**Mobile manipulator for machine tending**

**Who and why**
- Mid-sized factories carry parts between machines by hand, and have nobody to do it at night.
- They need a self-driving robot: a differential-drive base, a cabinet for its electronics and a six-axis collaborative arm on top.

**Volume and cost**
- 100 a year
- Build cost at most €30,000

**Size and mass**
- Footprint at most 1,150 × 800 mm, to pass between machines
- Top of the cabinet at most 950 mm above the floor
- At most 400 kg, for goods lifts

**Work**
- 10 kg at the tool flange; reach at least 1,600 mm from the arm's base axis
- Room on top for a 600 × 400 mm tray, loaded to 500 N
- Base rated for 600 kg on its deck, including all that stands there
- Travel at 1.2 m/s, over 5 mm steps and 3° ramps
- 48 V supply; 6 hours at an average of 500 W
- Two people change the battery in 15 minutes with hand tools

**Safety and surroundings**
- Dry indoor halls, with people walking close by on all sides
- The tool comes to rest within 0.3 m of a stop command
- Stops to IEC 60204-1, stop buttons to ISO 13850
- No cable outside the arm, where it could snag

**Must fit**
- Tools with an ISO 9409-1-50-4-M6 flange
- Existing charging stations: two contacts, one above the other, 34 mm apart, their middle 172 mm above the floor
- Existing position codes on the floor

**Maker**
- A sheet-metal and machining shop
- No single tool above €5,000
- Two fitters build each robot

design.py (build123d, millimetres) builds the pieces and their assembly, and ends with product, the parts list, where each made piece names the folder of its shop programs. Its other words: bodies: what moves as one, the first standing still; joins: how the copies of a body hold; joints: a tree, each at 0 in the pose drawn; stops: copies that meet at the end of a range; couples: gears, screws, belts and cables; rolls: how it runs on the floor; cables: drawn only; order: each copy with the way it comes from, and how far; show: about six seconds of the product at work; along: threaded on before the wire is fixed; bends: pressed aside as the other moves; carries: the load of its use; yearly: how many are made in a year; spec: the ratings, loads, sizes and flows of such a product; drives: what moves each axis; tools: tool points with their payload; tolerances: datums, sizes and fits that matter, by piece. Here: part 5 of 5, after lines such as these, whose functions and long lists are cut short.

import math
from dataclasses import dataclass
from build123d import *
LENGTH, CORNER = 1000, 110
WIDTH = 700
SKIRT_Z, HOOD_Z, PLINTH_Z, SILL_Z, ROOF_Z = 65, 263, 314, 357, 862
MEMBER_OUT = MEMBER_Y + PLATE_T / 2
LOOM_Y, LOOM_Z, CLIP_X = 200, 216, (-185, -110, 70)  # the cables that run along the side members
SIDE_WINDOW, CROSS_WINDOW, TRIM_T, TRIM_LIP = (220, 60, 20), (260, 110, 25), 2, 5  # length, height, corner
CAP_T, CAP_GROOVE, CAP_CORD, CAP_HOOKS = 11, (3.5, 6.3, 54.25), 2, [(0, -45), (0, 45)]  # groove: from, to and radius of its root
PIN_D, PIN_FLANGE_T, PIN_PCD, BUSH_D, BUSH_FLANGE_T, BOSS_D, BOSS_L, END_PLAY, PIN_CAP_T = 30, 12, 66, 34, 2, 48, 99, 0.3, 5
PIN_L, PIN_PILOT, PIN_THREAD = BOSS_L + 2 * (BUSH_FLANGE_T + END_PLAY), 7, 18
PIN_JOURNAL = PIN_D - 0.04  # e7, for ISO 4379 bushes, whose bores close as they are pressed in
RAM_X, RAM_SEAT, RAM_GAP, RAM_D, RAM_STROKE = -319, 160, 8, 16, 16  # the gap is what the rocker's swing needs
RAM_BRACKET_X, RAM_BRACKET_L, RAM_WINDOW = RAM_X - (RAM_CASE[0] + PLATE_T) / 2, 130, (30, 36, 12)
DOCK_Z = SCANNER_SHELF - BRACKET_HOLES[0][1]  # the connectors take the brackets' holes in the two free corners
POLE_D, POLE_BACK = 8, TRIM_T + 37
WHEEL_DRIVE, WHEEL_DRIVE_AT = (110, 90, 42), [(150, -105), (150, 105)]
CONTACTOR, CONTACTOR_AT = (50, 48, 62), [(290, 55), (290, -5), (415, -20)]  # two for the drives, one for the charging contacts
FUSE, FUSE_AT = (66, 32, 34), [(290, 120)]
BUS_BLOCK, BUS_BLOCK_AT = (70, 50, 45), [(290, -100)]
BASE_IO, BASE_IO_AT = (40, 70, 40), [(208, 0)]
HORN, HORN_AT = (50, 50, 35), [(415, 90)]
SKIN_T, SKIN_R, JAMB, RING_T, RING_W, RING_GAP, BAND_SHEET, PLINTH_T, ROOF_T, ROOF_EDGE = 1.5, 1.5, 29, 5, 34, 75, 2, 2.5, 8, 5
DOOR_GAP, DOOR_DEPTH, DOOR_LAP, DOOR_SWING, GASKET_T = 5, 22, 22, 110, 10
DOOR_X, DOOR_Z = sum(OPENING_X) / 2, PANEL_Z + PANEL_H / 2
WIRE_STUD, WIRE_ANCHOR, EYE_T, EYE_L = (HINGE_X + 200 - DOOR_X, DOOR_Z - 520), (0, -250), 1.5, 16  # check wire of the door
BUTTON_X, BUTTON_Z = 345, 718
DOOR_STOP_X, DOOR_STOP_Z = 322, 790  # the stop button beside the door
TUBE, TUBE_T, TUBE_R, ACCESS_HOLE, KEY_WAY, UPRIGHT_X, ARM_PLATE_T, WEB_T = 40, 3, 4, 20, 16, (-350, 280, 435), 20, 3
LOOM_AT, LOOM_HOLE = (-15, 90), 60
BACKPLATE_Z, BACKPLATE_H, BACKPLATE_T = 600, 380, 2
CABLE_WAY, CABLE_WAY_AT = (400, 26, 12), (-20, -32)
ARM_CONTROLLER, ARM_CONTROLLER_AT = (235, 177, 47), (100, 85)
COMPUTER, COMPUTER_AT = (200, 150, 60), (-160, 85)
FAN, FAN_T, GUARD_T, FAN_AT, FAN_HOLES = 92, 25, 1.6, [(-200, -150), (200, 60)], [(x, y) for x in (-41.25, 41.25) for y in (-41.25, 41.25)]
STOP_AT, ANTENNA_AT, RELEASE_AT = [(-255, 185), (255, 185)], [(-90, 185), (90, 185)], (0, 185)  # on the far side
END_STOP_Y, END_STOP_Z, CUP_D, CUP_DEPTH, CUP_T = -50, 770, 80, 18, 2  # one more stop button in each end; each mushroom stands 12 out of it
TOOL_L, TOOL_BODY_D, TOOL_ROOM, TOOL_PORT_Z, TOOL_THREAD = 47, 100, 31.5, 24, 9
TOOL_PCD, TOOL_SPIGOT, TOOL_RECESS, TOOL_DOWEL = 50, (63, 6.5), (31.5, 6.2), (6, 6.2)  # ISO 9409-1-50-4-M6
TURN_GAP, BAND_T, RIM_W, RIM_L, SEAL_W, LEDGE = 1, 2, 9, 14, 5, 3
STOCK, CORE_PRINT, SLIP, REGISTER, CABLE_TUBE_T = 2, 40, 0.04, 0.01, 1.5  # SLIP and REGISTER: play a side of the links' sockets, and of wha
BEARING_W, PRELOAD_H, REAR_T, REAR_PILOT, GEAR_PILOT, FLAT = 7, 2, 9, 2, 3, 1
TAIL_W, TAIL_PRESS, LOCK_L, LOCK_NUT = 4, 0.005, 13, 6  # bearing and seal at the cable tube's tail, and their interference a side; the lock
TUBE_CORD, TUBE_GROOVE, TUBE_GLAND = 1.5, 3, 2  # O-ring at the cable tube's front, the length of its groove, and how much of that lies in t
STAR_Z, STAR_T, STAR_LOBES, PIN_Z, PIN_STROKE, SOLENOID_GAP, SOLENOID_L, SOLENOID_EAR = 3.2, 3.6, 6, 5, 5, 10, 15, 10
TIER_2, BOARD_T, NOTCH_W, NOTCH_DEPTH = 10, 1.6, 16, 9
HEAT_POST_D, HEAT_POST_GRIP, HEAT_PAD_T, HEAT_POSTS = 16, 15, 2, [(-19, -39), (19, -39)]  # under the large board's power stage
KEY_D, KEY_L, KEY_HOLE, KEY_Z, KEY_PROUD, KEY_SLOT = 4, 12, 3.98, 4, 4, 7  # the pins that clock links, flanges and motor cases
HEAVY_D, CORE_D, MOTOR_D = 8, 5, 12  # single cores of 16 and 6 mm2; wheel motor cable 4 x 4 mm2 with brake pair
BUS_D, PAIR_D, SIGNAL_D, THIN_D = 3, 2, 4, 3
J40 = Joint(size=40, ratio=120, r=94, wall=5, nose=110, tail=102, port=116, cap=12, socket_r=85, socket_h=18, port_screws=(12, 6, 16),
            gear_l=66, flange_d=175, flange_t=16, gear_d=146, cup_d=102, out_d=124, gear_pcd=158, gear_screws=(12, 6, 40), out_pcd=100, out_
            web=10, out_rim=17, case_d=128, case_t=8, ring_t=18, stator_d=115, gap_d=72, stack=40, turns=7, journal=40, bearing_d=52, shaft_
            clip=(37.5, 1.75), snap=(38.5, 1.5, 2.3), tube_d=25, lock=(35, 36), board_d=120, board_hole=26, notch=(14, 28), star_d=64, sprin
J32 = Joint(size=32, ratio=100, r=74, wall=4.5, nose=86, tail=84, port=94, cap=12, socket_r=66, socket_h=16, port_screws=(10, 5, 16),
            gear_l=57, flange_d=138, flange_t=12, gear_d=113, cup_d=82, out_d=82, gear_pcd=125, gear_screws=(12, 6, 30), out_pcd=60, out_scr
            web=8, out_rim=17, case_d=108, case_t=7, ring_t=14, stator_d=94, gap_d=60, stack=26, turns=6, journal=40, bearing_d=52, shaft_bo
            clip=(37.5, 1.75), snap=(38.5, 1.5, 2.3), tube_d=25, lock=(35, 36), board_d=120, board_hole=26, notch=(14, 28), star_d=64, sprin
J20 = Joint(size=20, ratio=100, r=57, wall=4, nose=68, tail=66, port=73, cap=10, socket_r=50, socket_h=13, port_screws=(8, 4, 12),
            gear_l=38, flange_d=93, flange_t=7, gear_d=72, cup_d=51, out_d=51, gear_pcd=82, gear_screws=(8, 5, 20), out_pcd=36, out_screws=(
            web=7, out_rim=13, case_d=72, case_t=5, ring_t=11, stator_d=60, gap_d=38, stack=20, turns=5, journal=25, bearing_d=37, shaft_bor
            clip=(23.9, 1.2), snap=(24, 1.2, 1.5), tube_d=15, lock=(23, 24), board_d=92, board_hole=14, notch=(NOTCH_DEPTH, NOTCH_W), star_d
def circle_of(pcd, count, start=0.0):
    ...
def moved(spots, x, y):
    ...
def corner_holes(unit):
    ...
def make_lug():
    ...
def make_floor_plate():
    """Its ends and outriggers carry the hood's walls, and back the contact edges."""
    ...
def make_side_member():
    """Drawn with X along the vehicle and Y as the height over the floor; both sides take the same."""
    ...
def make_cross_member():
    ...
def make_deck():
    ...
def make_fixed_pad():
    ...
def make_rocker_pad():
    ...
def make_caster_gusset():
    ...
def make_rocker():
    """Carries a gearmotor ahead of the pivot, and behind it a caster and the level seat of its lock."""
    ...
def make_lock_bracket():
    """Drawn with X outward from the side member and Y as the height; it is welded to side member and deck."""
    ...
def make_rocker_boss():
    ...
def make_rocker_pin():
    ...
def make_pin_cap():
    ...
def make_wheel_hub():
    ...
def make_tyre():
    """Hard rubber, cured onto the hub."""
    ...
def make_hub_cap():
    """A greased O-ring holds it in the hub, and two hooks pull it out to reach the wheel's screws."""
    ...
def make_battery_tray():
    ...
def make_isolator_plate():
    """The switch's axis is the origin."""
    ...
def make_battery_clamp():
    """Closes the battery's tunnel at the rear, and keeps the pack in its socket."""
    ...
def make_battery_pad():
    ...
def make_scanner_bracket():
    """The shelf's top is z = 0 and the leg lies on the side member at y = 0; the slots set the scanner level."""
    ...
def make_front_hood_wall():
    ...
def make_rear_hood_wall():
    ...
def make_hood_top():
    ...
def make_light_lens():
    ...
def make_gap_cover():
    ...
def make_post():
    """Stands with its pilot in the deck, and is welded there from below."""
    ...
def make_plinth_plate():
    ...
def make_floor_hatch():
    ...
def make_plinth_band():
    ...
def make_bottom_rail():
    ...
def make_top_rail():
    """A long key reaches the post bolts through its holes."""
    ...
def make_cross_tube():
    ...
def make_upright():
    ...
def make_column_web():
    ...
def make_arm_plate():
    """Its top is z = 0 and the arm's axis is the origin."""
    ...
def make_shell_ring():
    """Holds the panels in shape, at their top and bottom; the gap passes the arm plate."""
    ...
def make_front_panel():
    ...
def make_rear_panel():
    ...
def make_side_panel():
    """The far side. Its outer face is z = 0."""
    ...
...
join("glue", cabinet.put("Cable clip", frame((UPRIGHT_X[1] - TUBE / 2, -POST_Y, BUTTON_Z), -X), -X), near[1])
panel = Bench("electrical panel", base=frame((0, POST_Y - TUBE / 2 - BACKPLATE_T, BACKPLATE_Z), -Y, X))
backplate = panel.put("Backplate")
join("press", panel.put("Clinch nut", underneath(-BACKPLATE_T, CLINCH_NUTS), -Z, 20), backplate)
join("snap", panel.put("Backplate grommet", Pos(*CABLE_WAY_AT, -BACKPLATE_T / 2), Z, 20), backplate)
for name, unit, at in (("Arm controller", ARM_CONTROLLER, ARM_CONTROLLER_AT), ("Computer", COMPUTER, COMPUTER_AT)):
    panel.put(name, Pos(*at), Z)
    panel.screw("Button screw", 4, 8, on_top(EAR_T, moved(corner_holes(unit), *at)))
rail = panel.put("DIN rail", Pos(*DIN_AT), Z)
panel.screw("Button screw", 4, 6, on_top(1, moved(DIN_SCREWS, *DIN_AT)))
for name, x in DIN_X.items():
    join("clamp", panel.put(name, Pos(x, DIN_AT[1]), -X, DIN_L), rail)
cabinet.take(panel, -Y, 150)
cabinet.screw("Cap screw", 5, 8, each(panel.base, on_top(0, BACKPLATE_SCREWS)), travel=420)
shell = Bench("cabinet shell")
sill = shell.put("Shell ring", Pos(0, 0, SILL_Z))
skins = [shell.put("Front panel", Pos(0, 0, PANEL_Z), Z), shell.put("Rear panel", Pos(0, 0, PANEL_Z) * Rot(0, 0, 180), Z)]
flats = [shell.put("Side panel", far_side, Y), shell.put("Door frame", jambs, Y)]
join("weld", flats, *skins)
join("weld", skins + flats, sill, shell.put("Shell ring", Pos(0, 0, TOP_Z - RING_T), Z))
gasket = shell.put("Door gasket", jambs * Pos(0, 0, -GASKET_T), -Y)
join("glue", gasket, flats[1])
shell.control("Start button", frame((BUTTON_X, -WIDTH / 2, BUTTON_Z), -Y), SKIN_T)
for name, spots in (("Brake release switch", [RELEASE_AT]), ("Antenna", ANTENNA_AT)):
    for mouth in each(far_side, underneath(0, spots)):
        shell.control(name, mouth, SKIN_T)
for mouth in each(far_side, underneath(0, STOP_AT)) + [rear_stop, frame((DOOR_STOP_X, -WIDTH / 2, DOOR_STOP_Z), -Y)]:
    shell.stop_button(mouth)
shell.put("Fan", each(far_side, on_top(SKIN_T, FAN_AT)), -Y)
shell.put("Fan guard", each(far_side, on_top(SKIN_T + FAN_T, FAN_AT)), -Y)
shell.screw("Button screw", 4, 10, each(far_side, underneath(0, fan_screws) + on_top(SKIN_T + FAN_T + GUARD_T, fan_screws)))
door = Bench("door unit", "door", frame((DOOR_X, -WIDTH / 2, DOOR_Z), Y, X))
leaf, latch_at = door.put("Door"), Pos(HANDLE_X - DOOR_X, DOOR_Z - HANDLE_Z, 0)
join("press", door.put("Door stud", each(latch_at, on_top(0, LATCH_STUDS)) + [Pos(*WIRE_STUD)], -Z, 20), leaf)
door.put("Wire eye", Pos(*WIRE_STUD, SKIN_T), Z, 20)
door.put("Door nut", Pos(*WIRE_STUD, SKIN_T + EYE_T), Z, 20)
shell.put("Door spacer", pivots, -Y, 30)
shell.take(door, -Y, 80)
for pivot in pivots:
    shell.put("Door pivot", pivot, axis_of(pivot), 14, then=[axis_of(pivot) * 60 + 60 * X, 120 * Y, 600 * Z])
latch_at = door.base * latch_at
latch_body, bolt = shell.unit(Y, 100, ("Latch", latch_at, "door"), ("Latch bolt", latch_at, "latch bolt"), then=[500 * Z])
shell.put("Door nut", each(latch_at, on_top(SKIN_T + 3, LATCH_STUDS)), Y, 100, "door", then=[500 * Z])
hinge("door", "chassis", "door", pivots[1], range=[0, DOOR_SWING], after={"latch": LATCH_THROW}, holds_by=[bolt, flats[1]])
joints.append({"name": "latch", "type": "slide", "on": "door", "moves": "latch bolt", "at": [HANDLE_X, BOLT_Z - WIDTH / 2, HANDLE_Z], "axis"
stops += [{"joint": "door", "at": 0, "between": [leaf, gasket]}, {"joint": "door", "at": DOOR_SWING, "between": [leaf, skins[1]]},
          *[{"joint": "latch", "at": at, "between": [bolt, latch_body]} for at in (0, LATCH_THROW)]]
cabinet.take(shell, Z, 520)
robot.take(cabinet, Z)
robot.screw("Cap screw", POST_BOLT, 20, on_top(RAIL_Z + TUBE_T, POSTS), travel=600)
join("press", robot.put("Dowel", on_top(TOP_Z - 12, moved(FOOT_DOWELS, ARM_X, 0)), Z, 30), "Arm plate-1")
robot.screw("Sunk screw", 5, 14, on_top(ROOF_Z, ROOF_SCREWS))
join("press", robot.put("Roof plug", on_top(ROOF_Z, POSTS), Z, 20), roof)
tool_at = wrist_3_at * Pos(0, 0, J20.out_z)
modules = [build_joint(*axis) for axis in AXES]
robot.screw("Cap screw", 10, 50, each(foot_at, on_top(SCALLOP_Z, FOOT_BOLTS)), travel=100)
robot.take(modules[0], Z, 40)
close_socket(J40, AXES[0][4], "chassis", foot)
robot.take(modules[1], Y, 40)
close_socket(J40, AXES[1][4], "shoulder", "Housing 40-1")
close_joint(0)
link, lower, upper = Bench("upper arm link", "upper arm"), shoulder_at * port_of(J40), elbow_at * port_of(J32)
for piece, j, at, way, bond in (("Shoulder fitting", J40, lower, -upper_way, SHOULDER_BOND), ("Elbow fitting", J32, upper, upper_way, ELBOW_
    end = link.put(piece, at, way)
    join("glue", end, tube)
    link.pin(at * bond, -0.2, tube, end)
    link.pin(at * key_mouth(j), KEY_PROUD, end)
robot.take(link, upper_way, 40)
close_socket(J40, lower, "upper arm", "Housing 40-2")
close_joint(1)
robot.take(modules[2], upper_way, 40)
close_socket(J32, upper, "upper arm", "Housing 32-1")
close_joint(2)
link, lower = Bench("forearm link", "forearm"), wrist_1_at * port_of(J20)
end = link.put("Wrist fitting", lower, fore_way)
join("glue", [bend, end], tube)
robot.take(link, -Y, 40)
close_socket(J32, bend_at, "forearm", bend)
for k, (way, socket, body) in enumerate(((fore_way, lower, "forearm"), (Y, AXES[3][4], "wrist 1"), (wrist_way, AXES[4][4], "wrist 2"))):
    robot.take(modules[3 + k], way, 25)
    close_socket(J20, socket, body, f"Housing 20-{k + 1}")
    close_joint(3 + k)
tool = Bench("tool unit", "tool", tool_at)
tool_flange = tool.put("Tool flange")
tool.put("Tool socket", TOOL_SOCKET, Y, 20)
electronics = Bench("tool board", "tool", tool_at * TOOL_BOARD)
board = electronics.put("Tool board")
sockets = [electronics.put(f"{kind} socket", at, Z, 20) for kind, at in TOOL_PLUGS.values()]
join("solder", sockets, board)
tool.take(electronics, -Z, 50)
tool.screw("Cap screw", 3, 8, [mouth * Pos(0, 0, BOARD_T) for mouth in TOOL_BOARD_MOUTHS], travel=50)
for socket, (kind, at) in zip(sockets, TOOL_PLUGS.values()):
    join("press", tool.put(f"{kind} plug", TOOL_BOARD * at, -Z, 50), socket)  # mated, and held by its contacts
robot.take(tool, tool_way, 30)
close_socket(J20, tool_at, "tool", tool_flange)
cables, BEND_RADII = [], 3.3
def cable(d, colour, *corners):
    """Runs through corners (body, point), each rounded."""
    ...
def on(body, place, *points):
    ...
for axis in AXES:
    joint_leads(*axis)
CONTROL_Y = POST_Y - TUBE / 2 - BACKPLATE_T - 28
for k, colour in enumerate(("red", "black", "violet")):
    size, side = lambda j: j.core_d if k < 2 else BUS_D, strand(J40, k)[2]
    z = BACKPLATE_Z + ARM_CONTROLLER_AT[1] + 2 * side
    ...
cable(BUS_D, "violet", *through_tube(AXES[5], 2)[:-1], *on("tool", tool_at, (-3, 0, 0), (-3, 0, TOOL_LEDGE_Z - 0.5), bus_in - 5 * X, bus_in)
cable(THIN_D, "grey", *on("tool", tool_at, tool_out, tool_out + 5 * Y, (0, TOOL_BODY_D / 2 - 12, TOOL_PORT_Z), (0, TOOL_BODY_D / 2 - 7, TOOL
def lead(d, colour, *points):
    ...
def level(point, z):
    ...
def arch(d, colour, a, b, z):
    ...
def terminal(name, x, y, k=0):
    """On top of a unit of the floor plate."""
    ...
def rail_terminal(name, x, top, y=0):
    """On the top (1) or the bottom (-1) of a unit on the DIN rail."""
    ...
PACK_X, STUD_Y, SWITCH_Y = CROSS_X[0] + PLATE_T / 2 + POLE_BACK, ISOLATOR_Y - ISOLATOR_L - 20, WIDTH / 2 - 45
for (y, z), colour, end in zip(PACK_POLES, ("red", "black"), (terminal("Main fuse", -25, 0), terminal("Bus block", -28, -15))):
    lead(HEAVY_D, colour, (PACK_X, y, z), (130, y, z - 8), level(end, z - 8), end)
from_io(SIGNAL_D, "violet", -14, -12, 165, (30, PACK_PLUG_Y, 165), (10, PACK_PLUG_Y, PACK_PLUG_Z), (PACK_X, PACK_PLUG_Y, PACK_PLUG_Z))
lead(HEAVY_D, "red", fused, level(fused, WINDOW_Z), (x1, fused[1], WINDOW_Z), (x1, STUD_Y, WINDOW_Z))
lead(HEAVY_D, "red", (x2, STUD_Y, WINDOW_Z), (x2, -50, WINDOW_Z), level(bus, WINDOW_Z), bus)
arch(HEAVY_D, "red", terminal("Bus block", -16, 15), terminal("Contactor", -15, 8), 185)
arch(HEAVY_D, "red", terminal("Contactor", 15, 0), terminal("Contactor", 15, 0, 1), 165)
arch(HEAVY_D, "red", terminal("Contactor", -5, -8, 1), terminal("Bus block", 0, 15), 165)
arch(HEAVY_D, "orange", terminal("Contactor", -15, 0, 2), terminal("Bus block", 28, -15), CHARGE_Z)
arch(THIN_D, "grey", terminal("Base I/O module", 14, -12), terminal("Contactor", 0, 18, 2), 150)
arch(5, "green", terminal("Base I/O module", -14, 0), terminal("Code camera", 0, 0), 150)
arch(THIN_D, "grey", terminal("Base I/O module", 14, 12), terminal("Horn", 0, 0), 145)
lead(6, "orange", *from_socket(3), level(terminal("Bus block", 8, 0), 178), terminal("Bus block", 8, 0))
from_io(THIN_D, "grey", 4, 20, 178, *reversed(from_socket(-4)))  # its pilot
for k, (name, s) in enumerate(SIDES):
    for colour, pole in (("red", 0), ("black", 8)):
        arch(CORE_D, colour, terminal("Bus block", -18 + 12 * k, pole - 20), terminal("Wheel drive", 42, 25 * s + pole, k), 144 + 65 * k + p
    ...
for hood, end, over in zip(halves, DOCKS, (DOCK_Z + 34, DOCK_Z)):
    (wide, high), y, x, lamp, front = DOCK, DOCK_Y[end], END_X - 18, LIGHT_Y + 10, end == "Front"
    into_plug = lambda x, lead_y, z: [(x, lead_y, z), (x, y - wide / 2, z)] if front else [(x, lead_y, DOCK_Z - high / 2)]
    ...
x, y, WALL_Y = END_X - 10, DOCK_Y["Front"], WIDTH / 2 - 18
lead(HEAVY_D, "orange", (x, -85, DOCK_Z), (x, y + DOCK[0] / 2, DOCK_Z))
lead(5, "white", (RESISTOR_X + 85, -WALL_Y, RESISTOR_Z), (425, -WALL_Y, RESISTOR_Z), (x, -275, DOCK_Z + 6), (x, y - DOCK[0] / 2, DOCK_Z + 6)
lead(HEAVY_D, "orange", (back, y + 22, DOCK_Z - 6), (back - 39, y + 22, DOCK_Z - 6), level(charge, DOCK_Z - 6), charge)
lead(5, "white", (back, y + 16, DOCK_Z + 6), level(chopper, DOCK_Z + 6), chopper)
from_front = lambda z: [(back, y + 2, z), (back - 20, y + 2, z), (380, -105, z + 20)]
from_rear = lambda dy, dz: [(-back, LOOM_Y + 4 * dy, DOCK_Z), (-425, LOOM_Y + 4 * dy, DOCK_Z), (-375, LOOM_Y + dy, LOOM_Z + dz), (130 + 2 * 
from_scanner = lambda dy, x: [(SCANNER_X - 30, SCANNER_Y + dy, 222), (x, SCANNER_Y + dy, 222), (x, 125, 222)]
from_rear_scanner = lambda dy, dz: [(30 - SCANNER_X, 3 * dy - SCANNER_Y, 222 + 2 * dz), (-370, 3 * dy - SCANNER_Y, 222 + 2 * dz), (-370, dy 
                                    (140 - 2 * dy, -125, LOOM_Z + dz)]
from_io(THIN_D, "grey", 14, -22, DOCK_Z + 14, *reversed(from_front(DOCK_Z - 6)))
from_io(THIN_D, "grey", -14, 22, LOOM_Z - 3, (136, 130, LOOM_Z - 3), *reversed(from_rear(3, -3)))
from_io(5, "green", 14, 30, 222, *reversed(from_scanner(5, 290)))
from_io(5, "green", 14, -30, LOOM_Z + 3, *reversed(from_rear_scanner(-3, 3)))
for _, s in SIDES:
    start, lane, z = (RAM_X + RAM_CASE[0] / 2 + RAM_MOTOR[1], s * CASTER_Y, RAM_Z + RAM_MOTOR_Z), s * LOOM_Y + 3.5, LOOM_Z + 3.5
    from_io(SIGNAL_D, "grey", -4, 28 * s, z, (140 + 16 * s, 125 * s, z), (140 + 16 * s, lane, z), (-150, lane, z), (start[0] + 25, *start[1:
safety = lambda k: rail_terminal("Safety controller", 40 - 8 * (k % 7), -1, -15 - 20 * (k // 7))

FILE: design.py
LOOM = [(CORE_D, "red", [terminal("Bus block", 8, -20)], rail_terminal("Breaker", -9, -1)),
        (CORE_D, "black", [terminal("Bus block", 16, -20)], rail_terminal("Breaker", 9, -1)),
        (6, "orange", [terminal("Bus block", 20, 15)], rail_terminal("Converter", 20, -1)),
        (6, "green", [terminal("Base I/O module", 0, 0)], rail_terminal("I/O module", 12, -1, -15)),
        (THIN_D, "yellow", [terminal("Bus block", 30, 2)], safety(0)),  # precharge relay
        *[(SIGNAL_D, "yellow", [terminal("Contactor", 0, 18, k)], safety(1 + k)) for k in (0, 1)],
        *[(SIGNAL_D, "yellow", [terminal("Wheel drive", -36, -35 * s, k)], safety(3 + k)) for k, (_, s) in enumerate(SIDES)],  # safe torque off
        (5, "yellow", from_scanner(15, 300), safety(5)), (5, "yellow", from_rear_scanner(3, -3), safety(6)),  # scanners: outputs and field switching
        (THIN_D, "yellow", [*from_front(DOCK_Z + 6), (335, -70, DOCK_Z + 26)], safety(7)), (THIN_D, "yellow", [*from_rear(-3, 3), (124, 125, LOOM_Z + 3)], safety(8)),  # contact edges
        *[(THIN_D, "blue", [terminal("Wheel drive", -48, -35 * s, k)], rail_terminal("Buffer module", 15 * s, -1, -15)) for k, (_, s) in enumerate(SIDES)],  # brake release
        *[(SIGNAL_D, "green", [terminal("Wheel drive", 10, 40 * s, k)], safety(10 + k)) for k, (_, s) in enumerate(SIDES)],  # wheel speeds
        (SIGNAL_D, "yellow", [terminal("Base I/O module", 2, -12)], safety(12))]  # the rocker locks' end signals, passed on at its terminals
for k, ((x, y), (d, colour, run, b)) in enumerate(zip(circle_of(40, 12) + circle_of(20, 6), LOOM)):
    way, z = (LOOM_AT[0] + x, LOOM_AT[1] + y), HOOD_Z + 10 + 4 * k
    lead(d, colour, *run, level(run[-1], z), level(way, z), level(way, SILL_Z + 25), level(b, b[2] - 28), b)

for d, colour, name, x, unit, at in ((CORE_D, "red", "Breaker", -9, ARM_CONTROLLER, ARM_CONTROLLER_AT), (CORE_D, "black", "Breaker", 9, ARM_CONTROLLER, ARM_CONTROLLER_AT),
                                     (SIGNAL_D, "blue", "Converter", -10, ARM_CONTROLLER, ARM_CONTROLLER_AT), (SIGNAL_D, "yellow", "Safety controller", 25, ARM_CONTROLLER, ARM_CONTROLLER_AT),
                                     (5, "green", "Router", 0, COMPUTER, COMPUTER_AT), (SIGNAL_D, "violet", "I/O module", -10, COMPUTER, COMPUTER_AT)):
    start = rail_terminal(name, x, 1)
    lead(d, colour, start, level(start, BACKPLATE_Z + at[1] - unit[1] / 2))
for k, name in enumerate(("Safety controller", "I/O module", "Router", "Buffer module")):
    arch(SIGNAL_D, "blue", rail_terminal("Converter", -20 + 8 * k, -1, 12), rail_terminal(name, -15, -1, 12), 428 - 8 * k)
arch(THIN_D, "yellow", rail_terminal("Buffer module", 0, -1, -35), safety(9), 400)  # the release switch's second contact
WAY_Z, TOP_ROW, STOP_DEPTH = BACKPLATE_Z + CABLE_WAY_AT[1], BACKPLATE_Z + COMPUTER_AT[1], CUP_DEPTH + 45
start, end = rail_terminal("Converter", 10, 1, -20), (COMPUTER_AT[0] + 60, CONTROL_Y - 20, TOP_ROW - COMPUTER[1] / 2)
arch(SIGNAL_D, "blue", start, end, WAY_Z)
lead(5, "green", (COMPUTER_AT[0] + COMPUTER[0] / 2, CONTROL_Y, TOP_ROW), (ARM_CONTROLLER_AT[0] - ARM_CONTROLLER[0] / 2, CONTROL_Y, TOP_ROW))
for d, colour, name, spots, behind, face in ((SIGNAL_D, "yellow", "Safety controller", STOP_AT, 250, WIDTH / 2 - STOP_DEPTH), (THIN_D, "black", "Router", ANTENNA_AT, 240, SWITCH_Y),
                                             (THIN_D, "grey", "I/O module", FAN_AT, 280, WIDTH / 2 - SKIN_T - FAN_T), (SIGNAL_D, "blue", "Buffer module", [RELEASE_AT], 265, SWITCH_Y)):
    for k, (x, z) in enumerate(moved(spots, DOOR_X, DOOR_Z)):
        start = rail_terminal(name, 20 - 38 * k if len(spots) == 1 else 38 * k - 20, 1, 5)
        lead(d, colour, start, level(start, WAY_Z), (start[0], behind, WAY_Z), (x, behind, z), (x, face, z))
for end in (1, -1):
    start, x = rail_terminal("Safety controller", 30 * end, 1, -45), LENGTH / 2 - STOP_DEPTH
    lead(SIGNAL_D, "yellow", start, level(start, WAY_Z + 20), (end * (x - 40), END_STOP_Y, END_STOP_Z), (end * x, END_STOP_Y, END_STOP_Z))
start, clip_x = rail_terminal("Safety controller", 38, 1, -35), UPRIGHT_X[1] - TUBE / 2 - LOOM_Y + MEMBER_OUT
lead(THIN_D, "yellow", start, level(start, WAY_Z + 12), (clip_x, -100, BUTTON_Z), (clip_x, -260, BUTTON_Z), (BUTTON_X, -260, BUTTON_Z), (BUTTON_X, -SWITCH_Y, BUTTON_Z))
start, x = rail_terminal("Safety controller", 42, 1, -46), clip_x - 6  # through the same clip
lead(SIGNAL_D, "yellow", start, level(start, WAY_Z + 16), (x, -100, BUTTON_Z), (x, -235, BUTTON_Z), (x, -235, DOOR_STOP_Z), (DOOR_STOP_X, -235, DOOR_STOP_Z),
     (DOOR_STOP_X, STOP_DEPTH - WIDTH / 2, DOOR_STOP_Z))

# The door's check wire lies slack on the cabinet's floor
x, y, WIRE_LOOP = WIRE_ANCHOR[0] + EYE_L, WIRE_ANCHOR[1], 104
cable(PAIR_D, "grey", *on("door", door.base * Pos(*WIRE_STUD, SKIN_T + 2), (EYE_L, 0, 0), (EYE_L + 20, 0, 0), (EYE_L + 20, 0, 55)),
      *on("chassis", Pos(0, 0, SILL_Z + 2), (-110, y - 35, 0), (WIRE_LOOP, y - 35, 0), (WIRE_LOOP, y, 0), (x, y, 0)))


def copies(piece, shape):
    return [place * shape for place in places[piece]]


if __name__ == "__main__":
    assembly = Compound(children=[
        *copies("Floor plate", make_floor_plate()),  # Floor plate
        *copies("Side member", make_side_member()),  # Side member
        *copies("Cross member", make_cross_member()),  # Cross member
        *copies("Fixed pad", make_fixed_pad()),  # Fixed pad
        *copies("Caster gusset", make_caster_gusset()),  # Caster gusset
        *copies("Chassis lug", make_lug()),  # Chassis lug
        *copies("Isolator plate", make_isolator_plate()),  # Isolator plate
        *copies("Deck", make_deck()),  # Deck
        *copies("Lock bracket", make_lock_bracket()),  # Lock bracket
        *copies("Bracket grommet", edge_grommet(RAM_WINDOW)),  # Bracket grommet
        *copies("Rocker lock", make_rocker_lock()),  # Rocker lock
        *copies("Lock ram", make_lock_ram()),  # Lock ram
        *copies("Side window grommet", edge_grommet(SIDE_WINDOW)),  # Side window grommet
        *copies("Cable clip", make_cable_clip()),  # Cable clip
        *copies("Cross window grommet", edge_grommet(CROSS_WINDOW)),  # Cross window grommet
        *copies("Buffer", make_buffer()),  # Buffer
        *copies("Static strap", make_static_strap()),  # Static strap
        *copies("Rocker pin", make_rocker_pin()),  # Rocker pin
        *copies("Rocker", make_rocker()),  # Rocker
        *copies("Rocker boss", make_rocker_boss()),  # Rocker boss
        *copies("Rocker pad", make_rocker_pad()),  # Rocker pad
        *copies("Rocker bush", make_rocker_bush()),  # Rocker bush
        *copies("Gearmotor", make_gearmotor()),  # Gearmotor
        *copies("Gearmotor output", make_gearmotor_output()),  # Gearmotor output
        *copies("Wheel hub", make_wheel_hub()),  # Wheel hub
        *copies("Tyre", make_tyre()),  # Tyre
        *copies("Hub cap", make_hub_cap()),  # Hub cap
        *copies("Hub cap ring", o_ring(2 * CAP_GROOVE[2], CAP_CORD)),  # Hub cap ring
        *copies("Caster plate", make_caster_plate()),  # Caster plate
        *copies("Caster fork", make_caster_fork()),  # Caster fork
        *copies("Caster wheel", make_caster_wheel()),  # Caster wheel
        *copies("Pin cap", make_pin_cap()),  # Pin cap
        *copies("Scanner bracket", make_scanner_bracket()),  # Scanner bracket
        *copies("Laser scanner", make_scanner()),  # Laser scanner
        *copies("Wheel drive", floor_unit(WHEEL_DRIVE, 9)),  # Wheel drive
        *copies("Code camera", make_code_camera()),  # Code camera
        *copies("Contactor", floor_unit(CONTACTOR)),  # Contactor
        *copies("Main fuse", floor_unit(FUSE)),  # Main fuse
        *copies("Bus block", floor_unit(BUS_BLOCK)),  # Bus block
        *copies("Base I/O module", floor_unit(BASE_IO)),  # Base I/O module
        *copies("Horn", floor_unit(HORN)),  # Horn
        *copies("Slide rail", make_slide_rail()),  # Slide rail
        *copies("Slide runner", make_slide_runner()),  # Slide runner
        *copies("Battery socket", make_battery_socket()),  # Battery socket
        *copies("Battery contact", turned((0, 0), (POLE_D / 2, 0), (POLE_D / 2, -35, 1.5), (0, -35))),  # Battery contact
        *copies("Battery tray", make_battery_tray()),  # Battery tray
        *copies("Battery key", make_lug()),  # Battery key
        *copies("Battery", make_battery()),  # Battery
        *copies("Battery clamp", make_battery_clamp()),  # Battery clamp
        *copies("Battery pad", make_battery_pad()),  # Battery pad
        *copies("Hood top", make_hood_top()),  # Hood top
        *copies("Gap cover", make_gap_cover()),  # Gap cover
        *copies("Front hood wall", make_front_hood_wall()),  # Front hood wall
        *copies("Hood lug", make_lug()),  # Hood lug
        *copies("Light lens", make_light_lens()),  # Light lens
        *copies("LED strip", make_led_strip()),  # LED strip
        *copies("Contact edge", make_contact_edge()),  # Contact edge
        *copies("Rear hood wall", make_rear_hood_wall()),  # Rear hood wall
        *copies("Braking resistor", make_braking_resistor()),  # Braking resistor
        *copies("Charge block", make_charge_block()),  # Charge block
        *copies("Charge bar", make_charge_bar()),  # Charge bar
        *copies("Hood socket", make_hood_socket()),  # Hood socket
        *copies("Hood plug", make_hood_plug()),  # Hood plug
        *copies("Isolator", make_isolator()),  # Isolator
        *copies("Charging socket", make_charging_socket()),  # Charging socket
        *copies("Panel nut", nut(22, 27, 6)),  # Panel nut
        *copies("Post", make_post()),  # Post
        *copies("Plinth plate", make_plinth_plate()),  # Plinth plate
        *copies("Bottom rail", make_bottom_rail()),  # Bottom rail
        *copies("Cross tube", make_cross_tube()),  # Cross tube
        *copies("Plinth band", make_plinth_band()),  # Plinth band
        *copies("Frame lug", make_lug()),  # Frame lug
        *copies("Upright", make_upright()),  # Upright
        *copies("Top rail", make_top_rail()),  # Top rail
        *copies("Column web", make_column_web()),  # Column web
        *copies("Arm plate", make_arm_plate()),  # Arm plate
        *copies("Grommet", make_grommet()),  # Grommet
        *copies("Floor hatch", make_floor_hatch()),  # Floor hatch
        *copies("Wire eye", make_wire_eye()),  # Wire eye
        *copies("Backplate", make_backplate()),  # Backplate
        *copies("Clinch nut", make_clinch_nut()),  # Clinch nut
        *copies("Backplate grommet", edge_grommet(CABLE_WAY, BACKPLATE_T)),  # Backplate grommet
        *copies("Arm controller", boxed(ARM_CONTROLLER, corner_holes(ARM_CONTROLLER), 4, 15)),  # Arm controller
        *copies("Computer", boxed(COMPUTER, corner_holes(COMPUTER), 4, 13)),  # Computer
        *copies("DIN rail", make_din_rail()),  # DIN rail
        *copies("Breaker", din_module(36, 75)),  # Breaker
        *copies("Converter", din_module(60, 110)),  # Converter
        *copies("Safety controller", din_module(90, 100)),  # Safety controller
        *copies("I/O module", din_module(50, 80)),  # I/O module
        *copies("Router", din_module(70, 95)),  # Router
        *copies("Buffer module", din_module(60, 110)),  # Buffer module
        *copies("Shell ring", make_shell_ring()),  # Shell ring
        *copies("Front panel", make_front_panel()),  # Front panel
        *copies("Rear panel", make_rear_panel()),  # Rear panel
        *copies("Side panel", make_side_panel()),  # Side panel
        *copies("Door frame", make_door_frame()),  # Door frame
        *copies("Door gasket", make_door_gasket()),  # Door gasket
        *copies("Start button", make_start_button()),  # Start button
        *copies("Brake release switch", make_start_button()),  # Brake release switch
        *copies("Stop cup", make_stop_cup()),  # Stop cup
        *copies("Cup nut", ring(CUP_D + 10, CUP_D, 0, 8)),  # Cup nut
        *copies("Emergency stop button", make_stop_button()),  # Emergency stop button
        *copies("Antenna", make_antenna()),  # Antenna
        *copies("Fan", make_fan()),  # Fan
        *copies("Fan guard", make_fan_guard()),  # Fan guard
        *copies("Door", make_door()),  # Door
        *copies("Door stud", turned((0, 0), (2, 0), (2, 10), (0, 10))),  # Door stud
        *copies("Door nut", nut(4, 7, 3.2)),  # Door nut
        *copies("Door spacer", ring(12, 6.4, 0, DOOR_GAP)),  # Door spacer
        *copies("Door pivot", make_door_pivot()),  # Door pivot
        *copies("Latch", make_latch()),  # Latch
        *copies("Latch bolt", make_latch_bolt()),  # Latch bolt
        *copies("Dowel", turned((0, 0), (4, 0, 0.8), (4, 32, 0.8), (0, 32))),  # Dowel
        *copies("Roof", make_roof()),  # Roof
        *copies("Roof plug", make_roof_plug()),  # Roof plug
        *copies("Key pin", turned((0, 0), (KEY_D / 2, 0, 0.4), (KEY_D / 2, KEY_L, 0.4), (0, KEY_L))),  # Key pin
        *copies("Motor case 40", make_motor_case_40()),  # Motor case 40
        *copies("Large bearing outer ring", outer_ring(J40)),  # Large bearing outer ring
        *copies("Large bearing inner ring", inner_ring(J40)),  # Large bearing inner ring
        *copies("Large bearing retainer", make_large_bearing_retainer()),  # Large bearing retainer
        *copies("Large snap ring", snap_ring(J40)),  # Large snap ring
        *copies("Stator 40", stator(J40)),  # Stator 40
        *copies("Rotor shaft 40", make_rotor_shaft_40()),  # Rotor shaft 40
        *copies("Rotor 40", rotor(J40)),  # Rotor 40
        *copies("Large tail seal", tail_seal(J40)),  # Large tail seal
        *copies("Large tail outer ring", tail_outer_ring(J40)),  # Large tail outer ring
        *copies("Large tail inner ring", tail_inner_ring(J40)),  # Large tail inner ring
        *copies("Large tube seal", o_ring(J40.groove_d, TUBE_CORD)),  # Large tube seal
        *copies("Large locking bush", locking_bush(J40)),  # Large locking bush
        *copies("Housing 40", make_housing_40()),  # Housing 40
        *copies("Circular spline 40", reducer_ring(J40)),  # Circular spline 40
        *copies("Flexspline 40", reducer_output(J40)),  # Flexspline 40
        *copies("Wave generator 40", wave_generator(J40)),  # Wave generator 40
        *copies("Shaft seal 40", shaft_seal(J40)),  # Shaft seal 40
        *copies("Output flange 40", make_output_flange_40()),  # Output flange 40
        *copies("Cable tube 40", make_cable_tube_40()),  # Cable tube 40
        *copies("Rear plate 40", make_rear_plate_40()),  # Rear plate 40
        *copies("Large lead bush", lead_bush(J40)),  # Large lead bush
        *copies("Large preload washer", preload_spring(J40)),  # Large preload washer
        *copies("Large brake spacer", brake_spacer(J40)),  # Large brake spacer
        *copies("Large brake lining", brake_lining(J40)),  # Large brake lining
        *copies("Base brake spring", brake_spring("Base")),  # Base brake spring
        *copies("Shoulder brake spring", brake_spring("Shoulder")),  # Shoulder brake spring
        *copies("Large brake star", make_large_brake_star()),  # Large brake star
        *copies("Large motor encoder ring", motor_code_ring(J40)),  # Large motor encoder ring
        *copies("Large circlip", circlip(J40)),  # Large circlip
        *copies("Brake solenoid", make_solenoid()),  # Brake solenoid
        *copies("Brake pin", make_brake_pin()),  # Brake pin
        *copies("Standoff 18", standoff(J32.tier_1)),  # Standoff 18
        *copies("Standoff 22", standoff(J40.tier_1)),  # Standoff 22
        *copies("Large encoder reader", encoder_reader(J40)),  # Large encoder reader
        *copies("Standoff 10", standoff(TIER_2)),  # Standoff 10
        *copies("Large output encoder ring", output_code_ring(J40)),  # Large output encoder ring
        *copies("Heat post", make_heat_post()),  # Heat post
        *copies("Long heat post", make_long_heat_post()),  # Long heat post
        *copies("Heat pad", turned((0, 0), (HEAT_POST_D / 2, 0), (HEAT_POST_D / 2, HEAT_PAD_T), (0, HEAT_PAD_T))),  # Heat pad
        *copies("Large drive board", make_large_drive_board()),  # Large drive board
        *copies("XT90 socket", board_socket("XT90")),  # XT90 socket
        *copies("PH4 socket", board_socket("PH4")),  # PH4 socket
        *copies("MR60 socket", board_socket("MR60")),  # MR60 socket
        *copies("PH2 socket", board_socket("PH2")),  # PH2 socket
        *copies("PH7 socket", board_socket("PH7")),  # PH7 socket
        *copies("Cable grip 40", cable_grip(J40)),  # Cable grip 40
        *copies("XT90 plug", angled_plug("XT90")),  # XT90 plug
        *copies("PH4 plug", angled_plug("PH4")),  # PH4 plug
        *copies("MR60 plug", angled_plug("MR60")),  # MR60 plug
        *copies("PH2 plug", angled_plug("PH2")),  # PH2 plug
        *copies("PH7 plug", angled_plug("PH7")),  # PH7 plug
        *copies("Cap 40", make_cap_40()),  # Cap 40
        *copies("Motor case 32", make_motor_case_32()),  # Motor case 32
        *copies("Stator 32", stator(J32)),  # Stator 32
        *copies("Rotor shaft 32", make_rotor_shaft_32()),  # Rotor shaft 32
        *copies("Rotor 32", rotor(J32)),  # Rotor 32
        *copies("Housing 32", make_housing_32()),  # Housing 32
        *copies("Circular spline 32", reducer_ring(J32)),  # Circular spline 32
        *copies("Flexspline 32", reducer_output(J32)),  # Flexspline 32
        *copies("Wave generator 32", wave_generator(J32)),  # Wave generator 32
        *copies("Shaft seal 32", shaft_seal(J32)),  # Shaft seal 32
        *copies("Output flange 32", make_output_flange_32()),  # Output flange 32
        *copies("Cable tube 32", make_cable_tube_32()),  # Cable tube 32
        *copies("Rear plate 32", make_rear_plate_32()),  # Rear plate 32
        *copies("Elbow brake spring", brake_spring("Elbow")),  # Elbow brake spring
        *copies("Cable grip 32", cable_grip(J32)),  # Cable grip 32
        *copies("Cap 32", make_cap_32()),  # Cap 32
        *copies("Motor case 20", make_motor_case_20()),  # Motor case 20

        *copies("Small bearing outer ring", outer_ring(J20)),  # Small bearing outer ring
        *copies("Small bearing inner ring", inner_ring(J20)),  # Small bearing inner ring
        *copies("Small bearing retainer", make_small_bearing_retainer()),  # Small bearing retainer
        *copies("Small snap ring", snap_ring(J20)),  # Small snap ring
        *copies("Stator 20", stator(J20)),  # Stator 20
        *copies("Rotor shaft 20", make_rotor_shaft_20()),  # Rotor shaft 20
        *copies("Rotor 20", rotor(J20)),  # Rotor 20
        *copies("Small tail seal", tail_seal(J20)),  # Small tail seal
        *copies("Small tail outer ring", tail_outer_ring(J20)),  # Small tail outer ring
        *copies("Small tail inner ring", tail_inner_ring(J20)),  # Small tail inner ring
        *copies("Small tube seal", o_ring(J20.groove_d, TUBE_CORD)),  # Small tube seal
        *copies("Small locking bush", locking_bush(J20)),  # Small locking bush
        *copies("Housing 20", make_housing_20()),  # Housing 20
        *copies("Circular spline 20", reducer_ring(J20)),  # Circular spline 20
        *copies("Flexspline 20", reducer_output(J20)),  # Flexspline 20
        *copies("Wave generator 20", wave_generator(J20)),  # Wave generator 20
        *copies("Shaft seal 20", shaft_seal(J20)),  # Shaft seal 20
        *copies("Output flange 20", make_output_flange_20()),  # Output flange 20
        *copies("Cable tube 20", make_cable_tube_20()),  # Cable tube 20
        *copies("Rear plate 20", make_rear_plate_20()),  # Rear plate 20
        *copies("Small lead bush", lead_bush(J20)),  # Small lead bush
        *copies("Small preload washer", preload_spring(J20)),  # Small preload washer
        *copies("Small brake spacer", brake_spacer(J20)),  # Small brake spacer
        *copies("Small brake lining", brake_lining(J20)),  # Small brake lining
        *copies("Wrist brake spring", brake_spring("Wrist")),  # Wrist brake spring
        *copies("Small brake star", make_small_brake_star()),  # Small brake star
        *copies("Small motor encoder ring", motor_code_ring(J20)),  # Small motor encoder ring
        *copies("Small circlip", circlip(J20)),  # Small circlip
        *copies("Small encoder reader", encoder_reader(J20)),  # Small encoder reader
        *copies("Small output encoder ring", output_code_ring(J20)),  # Small output encoder ring
        *copies("Small drive board", make_small_drive_board()),  # Small drive board
        *copies("XT30 socket", board_socket("XT30")),  # XT30 socket
        *copies("MR30 socket", board_socket("MR30")),  # MR30 socket
        *copies("Cable grip 20", cable_grip(J20)),  # Cable grip 20
        *copies("XT30 plug", angled_plug("XT30")),  # XT30 plug
        *copies("MR30 plug", angled_plug("MR30")),  # MR30 plug
        *copies("Cap 20", make_cap_20()),  # Cap 20
        *copies("Foot", make_foot()),  # Foot
        *copies("Band 40", make_band_40()),  # Band 40
        *copies("Upper arm tube", make_upper_arm_tube()),  # Upper arm tube
        *copies("Shoulder fitting", make_shoulder_fitting()),  # Shoulder fitting
        *copies("Elbow fitting", make_elbow_fitting()),  # Elbow fitting
        *copies("Band 32", make_band_32()),  # Band 32
        *copies("Forearm tube", make_forearm_tube()),  # Forearm tube
        *copies("Elbow", make_elbow()),  # Elbow
        *copies("Wrist fitting", make_wrist_fitting()),  # Wrist fitting
        *copies("Band 20", make_band_20()),  # Band 20
        *copies("Tool flange", make_tool_flange()),  # Tool flange
        *copies("Tool socket", make_tool_socket()),  # Tool socket
        *copies("Tool board", make_tool_board()),  # Tool board
        *copies("PH8 socket", board_socket("PH8")),  # PH8 socket
        *copies("PH8 plug", angled_plug("PH8")),  # PH8 plug
        *copies("Button screw M3x8, thread lock", button_screw(3, 8)),  # Button screw M3x8, thread lock
        *copies("Button screw M4x6, thread lock", button_screw(4, 6)),  # Button screw M4x6, thread lock
        *copies("Button screw M4x8, thread lock", button_screw(4, 8)),  # Button screw M4x8, thread lock
        *copies("Button screw M4x10, thread lock", button_screw(4, 10)),  # Button screw M4x10, thread lock
        *copies("Button screw M5x8, thread lock", button_screw(5, 8)),  # Button screw M5x8, thread lock
        *copies("Button screw M5x10, thread lock", button_screw(5, 10)),  # Button screw M5x10, thread lock
        *copies("Cap screw M3x6, thread lock", cap_screw(3, 6)),  # Cap screw M3x6, thread lock
        *copies("Cap screw M3x8, thread lock", cap_screw(3, 8)),  # Cap screw M3x8, thread lock
        *copies("Cap screw M3x10", cap_screw(3, 10)),  # Cap screw M3x10
        *copies("Cap screw M3x20, thread lock", cap_screw(3, 20)),  # Cap screw M3x20, thread lock
        *copies("Cap screw M5x8, thread lock", cap_screw(5, 8)),  # Cap screw M5x8, thread lock
        *copies("Cap screw M5x10, thread lock", cap_screw(5, 10)),  # Cap screw M5x10, thread lock
        *copies("Cap screw M5x12, thread lock", cap_screw(5, 12)),  # Cap screw M5x12, thread lock
        *copies("Cap screw M5x14, thread lock", cap_screw(5, 14)),  # Cap screw M5x14, thread lock
        *copies("Cap screw M5x16, thread lock", cap_screw(5, 16)),  # Cap screw M5x16, thread lock
        *copies("Cap screw M5x20, thread lock", cap_screw(5, 20)),  # Cap screw M5x20, thread lock
        *copies("Cap screw M6x10, thread lock", cap_screw(6, 10)),  # Cap screw M6x10, thread lock
        *copies("Cap screw M6x16, thread lock", cap_screw(6, 16)),  # Cap screw M6x16, thread lock
        *copies("Cap screw M6x20, thread lock", cap_screw(6, 20)),  # Cap screw M6x20, thread lock
        *copies("Cap screw M6x30, thread lock", cap_screw(6, 30)),  # Cap screw M6x30, thread lock
        *copies("Cap screw M6x40, thread lock", cap_screw(6, 40)),  # Cap screw M6x40, thread lock
        *copies("Cap screw M8x12, thread lock", cap_screw(8, 12)),  # Cap screw M8x12, thread lock
        *copies("Cap screw M8x20, thread lock", cap_screw(8, 20)),  # Cap screw M8x20, thread lock
        *copies("Cap screw M8x25, thread lock", cap_screw(8, 25)),  # Cap screw M8x25, thread lock
        *copies("Cap screw M10x20, thread lock", cap_screw(10, 20)),  # Cap screw M10x20, thread lock
        *copies("Cap screw M10x50, thread lock", cap_screw(10, 50)),  # Cap screw M10x50, thread lock
        *copies("Sunk screw M3x16, thread lock", sunk_screw(3, 16)),  # Sunk screw M3x16, thread lock
        *copies("Sunk screw M4x12, thread lock", sunk_screw(4, 12)),  # Sunk screw M4x12, thread lock
        *copies("Sunk screw M5x14, thread lock", sunk_screw(5, 14)),  # Sunk screw M5x14, thread lock
        *copies("Sunk screw M5x16, thread lock", sunk_screw(5, 16)),  # Sunk screw M5x16, thread lock
        *copies("Sunk screw M6x16, thread lock", sunk_screw(6, 16)),  # Sunk screw M6x16, thread lock
    ])


def hold(piece, *features):
    tolerances.setdefault(piece, {"general": "ISO 2768-mK", "features": []})["features"].extend(features)


def fit(r, z, size, place=Pos(), **more):
    return {"at": xyz((place * Pos(-r, 0, z)).position), "size": size, **more}


def face(r, z, within):
    return {"at": [-r, 0, z], "place": within}


# What centres a rotor or a reducer is H6 on h6, and the links' sockets are H7 on h7, each on its size as drawn; the faces that set preload and brake are placed closely
tolerances = {"together": [["Upper arm tube", "Shoulder fitting"], ["Upper arm tube", "Elbow fitting"], ["Forearm tube", "Elbow"], ["Forearm tube", "Wrist fitting"]]}
hold("Tool flange", fit(TOOL_RECESS[0] / 2, TOOL_L - 3, "H7"), fit(TOOL_SPIGOT[0] / 2, TOOL_L - 3, "h8"))
hold("Rocker boss", fit(BUSH_D / 2, BOSS_L / 2, "H7"))
hold("Rocker pin", fit(PIN_JOURNAL / 2, PIN_FLANGE_T + PIN_L / 2, "h7", ra=0.4))
for piece, j, place in (("Foot", J40, FOOT_SOCKET), ("Elbow", J32, Pos()), ("Tool flange", J20, Pos()), *[(f"Housing {j.size}", j, port_of(j)) for j in JOINTS]):
    hold(piece, fit(j.socket_r + SLIP, j.socket_h / 2, "H7", place))
for piece, j in (("Shoulder fitting", J40), ("Elbow fitting", J32), ("Wrist fitting", J20), *[(f"Output flange {j.size}", j) for j in JOINTS]):
    hold(piece, fit(j.socket_r, j.socket_h / 2, "h7"))
for j in JOINTS:
    n, front, top, (tail, _, shoulder, _, wave, _) = j.size, j.bearing_z + BEARING_W / 2, REAR_T + REAR_PILOT, shaft_steps(j)
    stator_seat, seat = j.stator_d / 2 + 0.05, j.bearing_d / 2
    hold(f"Housing {n}", fit(j.case_d / 2 + SLIP, j.seat_z - j.ring_t / 2, "H7"), fit(j.seal_r, j.nose - SEAL_W / 2, "H8", ra=1.6))
    hold(f"Motor case {n}", fit(seat, front, "H6", ra=0.8), fit(j.pilot_r + REGISTER, j.gear_z - 2, "H6", position=0.03), fit(stator_seat, j.rim_z + 5, "H6", position=0.03),
         fit(j.case_d / 2, j.seat_z - 5, "h7"), face(seat - 1, j.bearing_z, 0.05), face(j.pilot_r - 2, j.gear_z - GEAR_PILOT, 0.05), face(j.case_d / 2 - 2, j.rim_z, 0.05))
    hold(f"Rear plate {n}", fit(seat, top - BEARING_W / 2, "H6", ra=0.8), fit(stator_seat - REGISTER, REAR_T + 0.7, "h6", position=0.03),
         face(seat - 1, top - BEARING_W - PRELOAD_H, 0.05), face(stator_seat + 2, REAR_T, 0.05))
    hold(f"Rotor shaft {n}", *[fit(j.journal / 2, z, "js5", ra=0.4) for z in (front, shoulder - BEARING_W / 2)], fit(j.end_r, wave + 4, "h6", position=0.01),
         fit(j.tail_d / 2 - TAIL_PRESS, tail + TAIL_W / 2, "H6"), fit(j.rotor_seat / 2, j.iron_z - j.stack / 2, "h6", position=0.02),
         *[face(j.journal / 2 + 0.7, z, 0.05) for z in (shoulder, j.bearing_z)], *[face(j.journal / 2 - 0.4, groove[k], 0.05) for k, groove in enumerate(shaft_grooves(j))])
    hold(f"Output flange {n}", fit(j.out_d / 2 + REGISTER, -0.7, "H6"), fit(j.lock[0] / 2, j.web / 2, "H7", position=0.05))
    hold(f"Cable tube {n}", fit(j.ground_d / 2, 20, "h6", ra=0.4), fit(j.groove_d / 2, sum(tube_groove(j)) / 2, "h9"))
for j in (J40, J20):
    hold(f"{KIT[j]} brake star", *[face(j.journal / 2 + 1.5, z, 0.02) | {"ra": 0.8} for z in (0, STAR_T)])

product = {
    "name": "Mobile manipulator: AGV base with six-axis cobot arm",
    "yearly": 100,
    "pieces": pieces,
    "bodies": bodies,
    "joins": joins,
    "joints": joints,
    "stops": stops,
    "couples": couples,
    "bends": [[gasket, leaf]],
    "drives": drives,
    "tools": [{"on": tool_flange, "at": xyz((tool_at * Pos(0, 0, TOOL_L)).position), "payload_kg": 10}],
    "rolls": {"along": [1, 0, 0], "wheels": wheels},
    "carries": [{"on": ["Roof-1"], "newtons": 500}],  # a tray of parts
    "cables": cables,
    "tolerances": tolerances,
    "order": robot.steps,
    "show": [
        {"move": {"roll": 600}, "seconds": 1.5},
        {"move": {"right rocker lock": RAM_GAP, "left rocker lock": RAM_GAP}, "seconds": 0.5},
        {"move": {"J1 base": -75, "J2 shoulder": 25, "J3 elbow": -25, "J4 wrist 1": -38, "J5 wrist 2": 38}, "seconds": 1.8},
        {"move": {"J2 shoulder": 38, "J3 elbow": -38, "J6 flange": 180}, "seconds": 1.2},
        {"move": {"J1 base": 0, "J2 shoulder": -12, "J3 elbow": 24, "J4 wrist 1": -26, "J6 flange": 360}, "seconds": 1.8},
        {"move": {"right rocker lock": 0, "left rocker lock": 0, "J2 shoulder": 0, "J3 elbow": 0, "J4 wrist 1": 0, "J5 wrist 2": 0, "J6 flange": 180}, "seconds": 1},
        {"move": {"roll": 0, "J6 flange": 0}, "seconds": 1.2},
    ],
    "spec": {
        "grams": 280000,
        "volts": 48,
        "watts": 500,  # over a shift
        "run_hours": 6,
        "loads": [{"on": "Deck-1", "newtons": 6000}],  # the chassis is rated for 600 kg
        "mates": [[tool_flange, "PCD 50"]],
    },
}
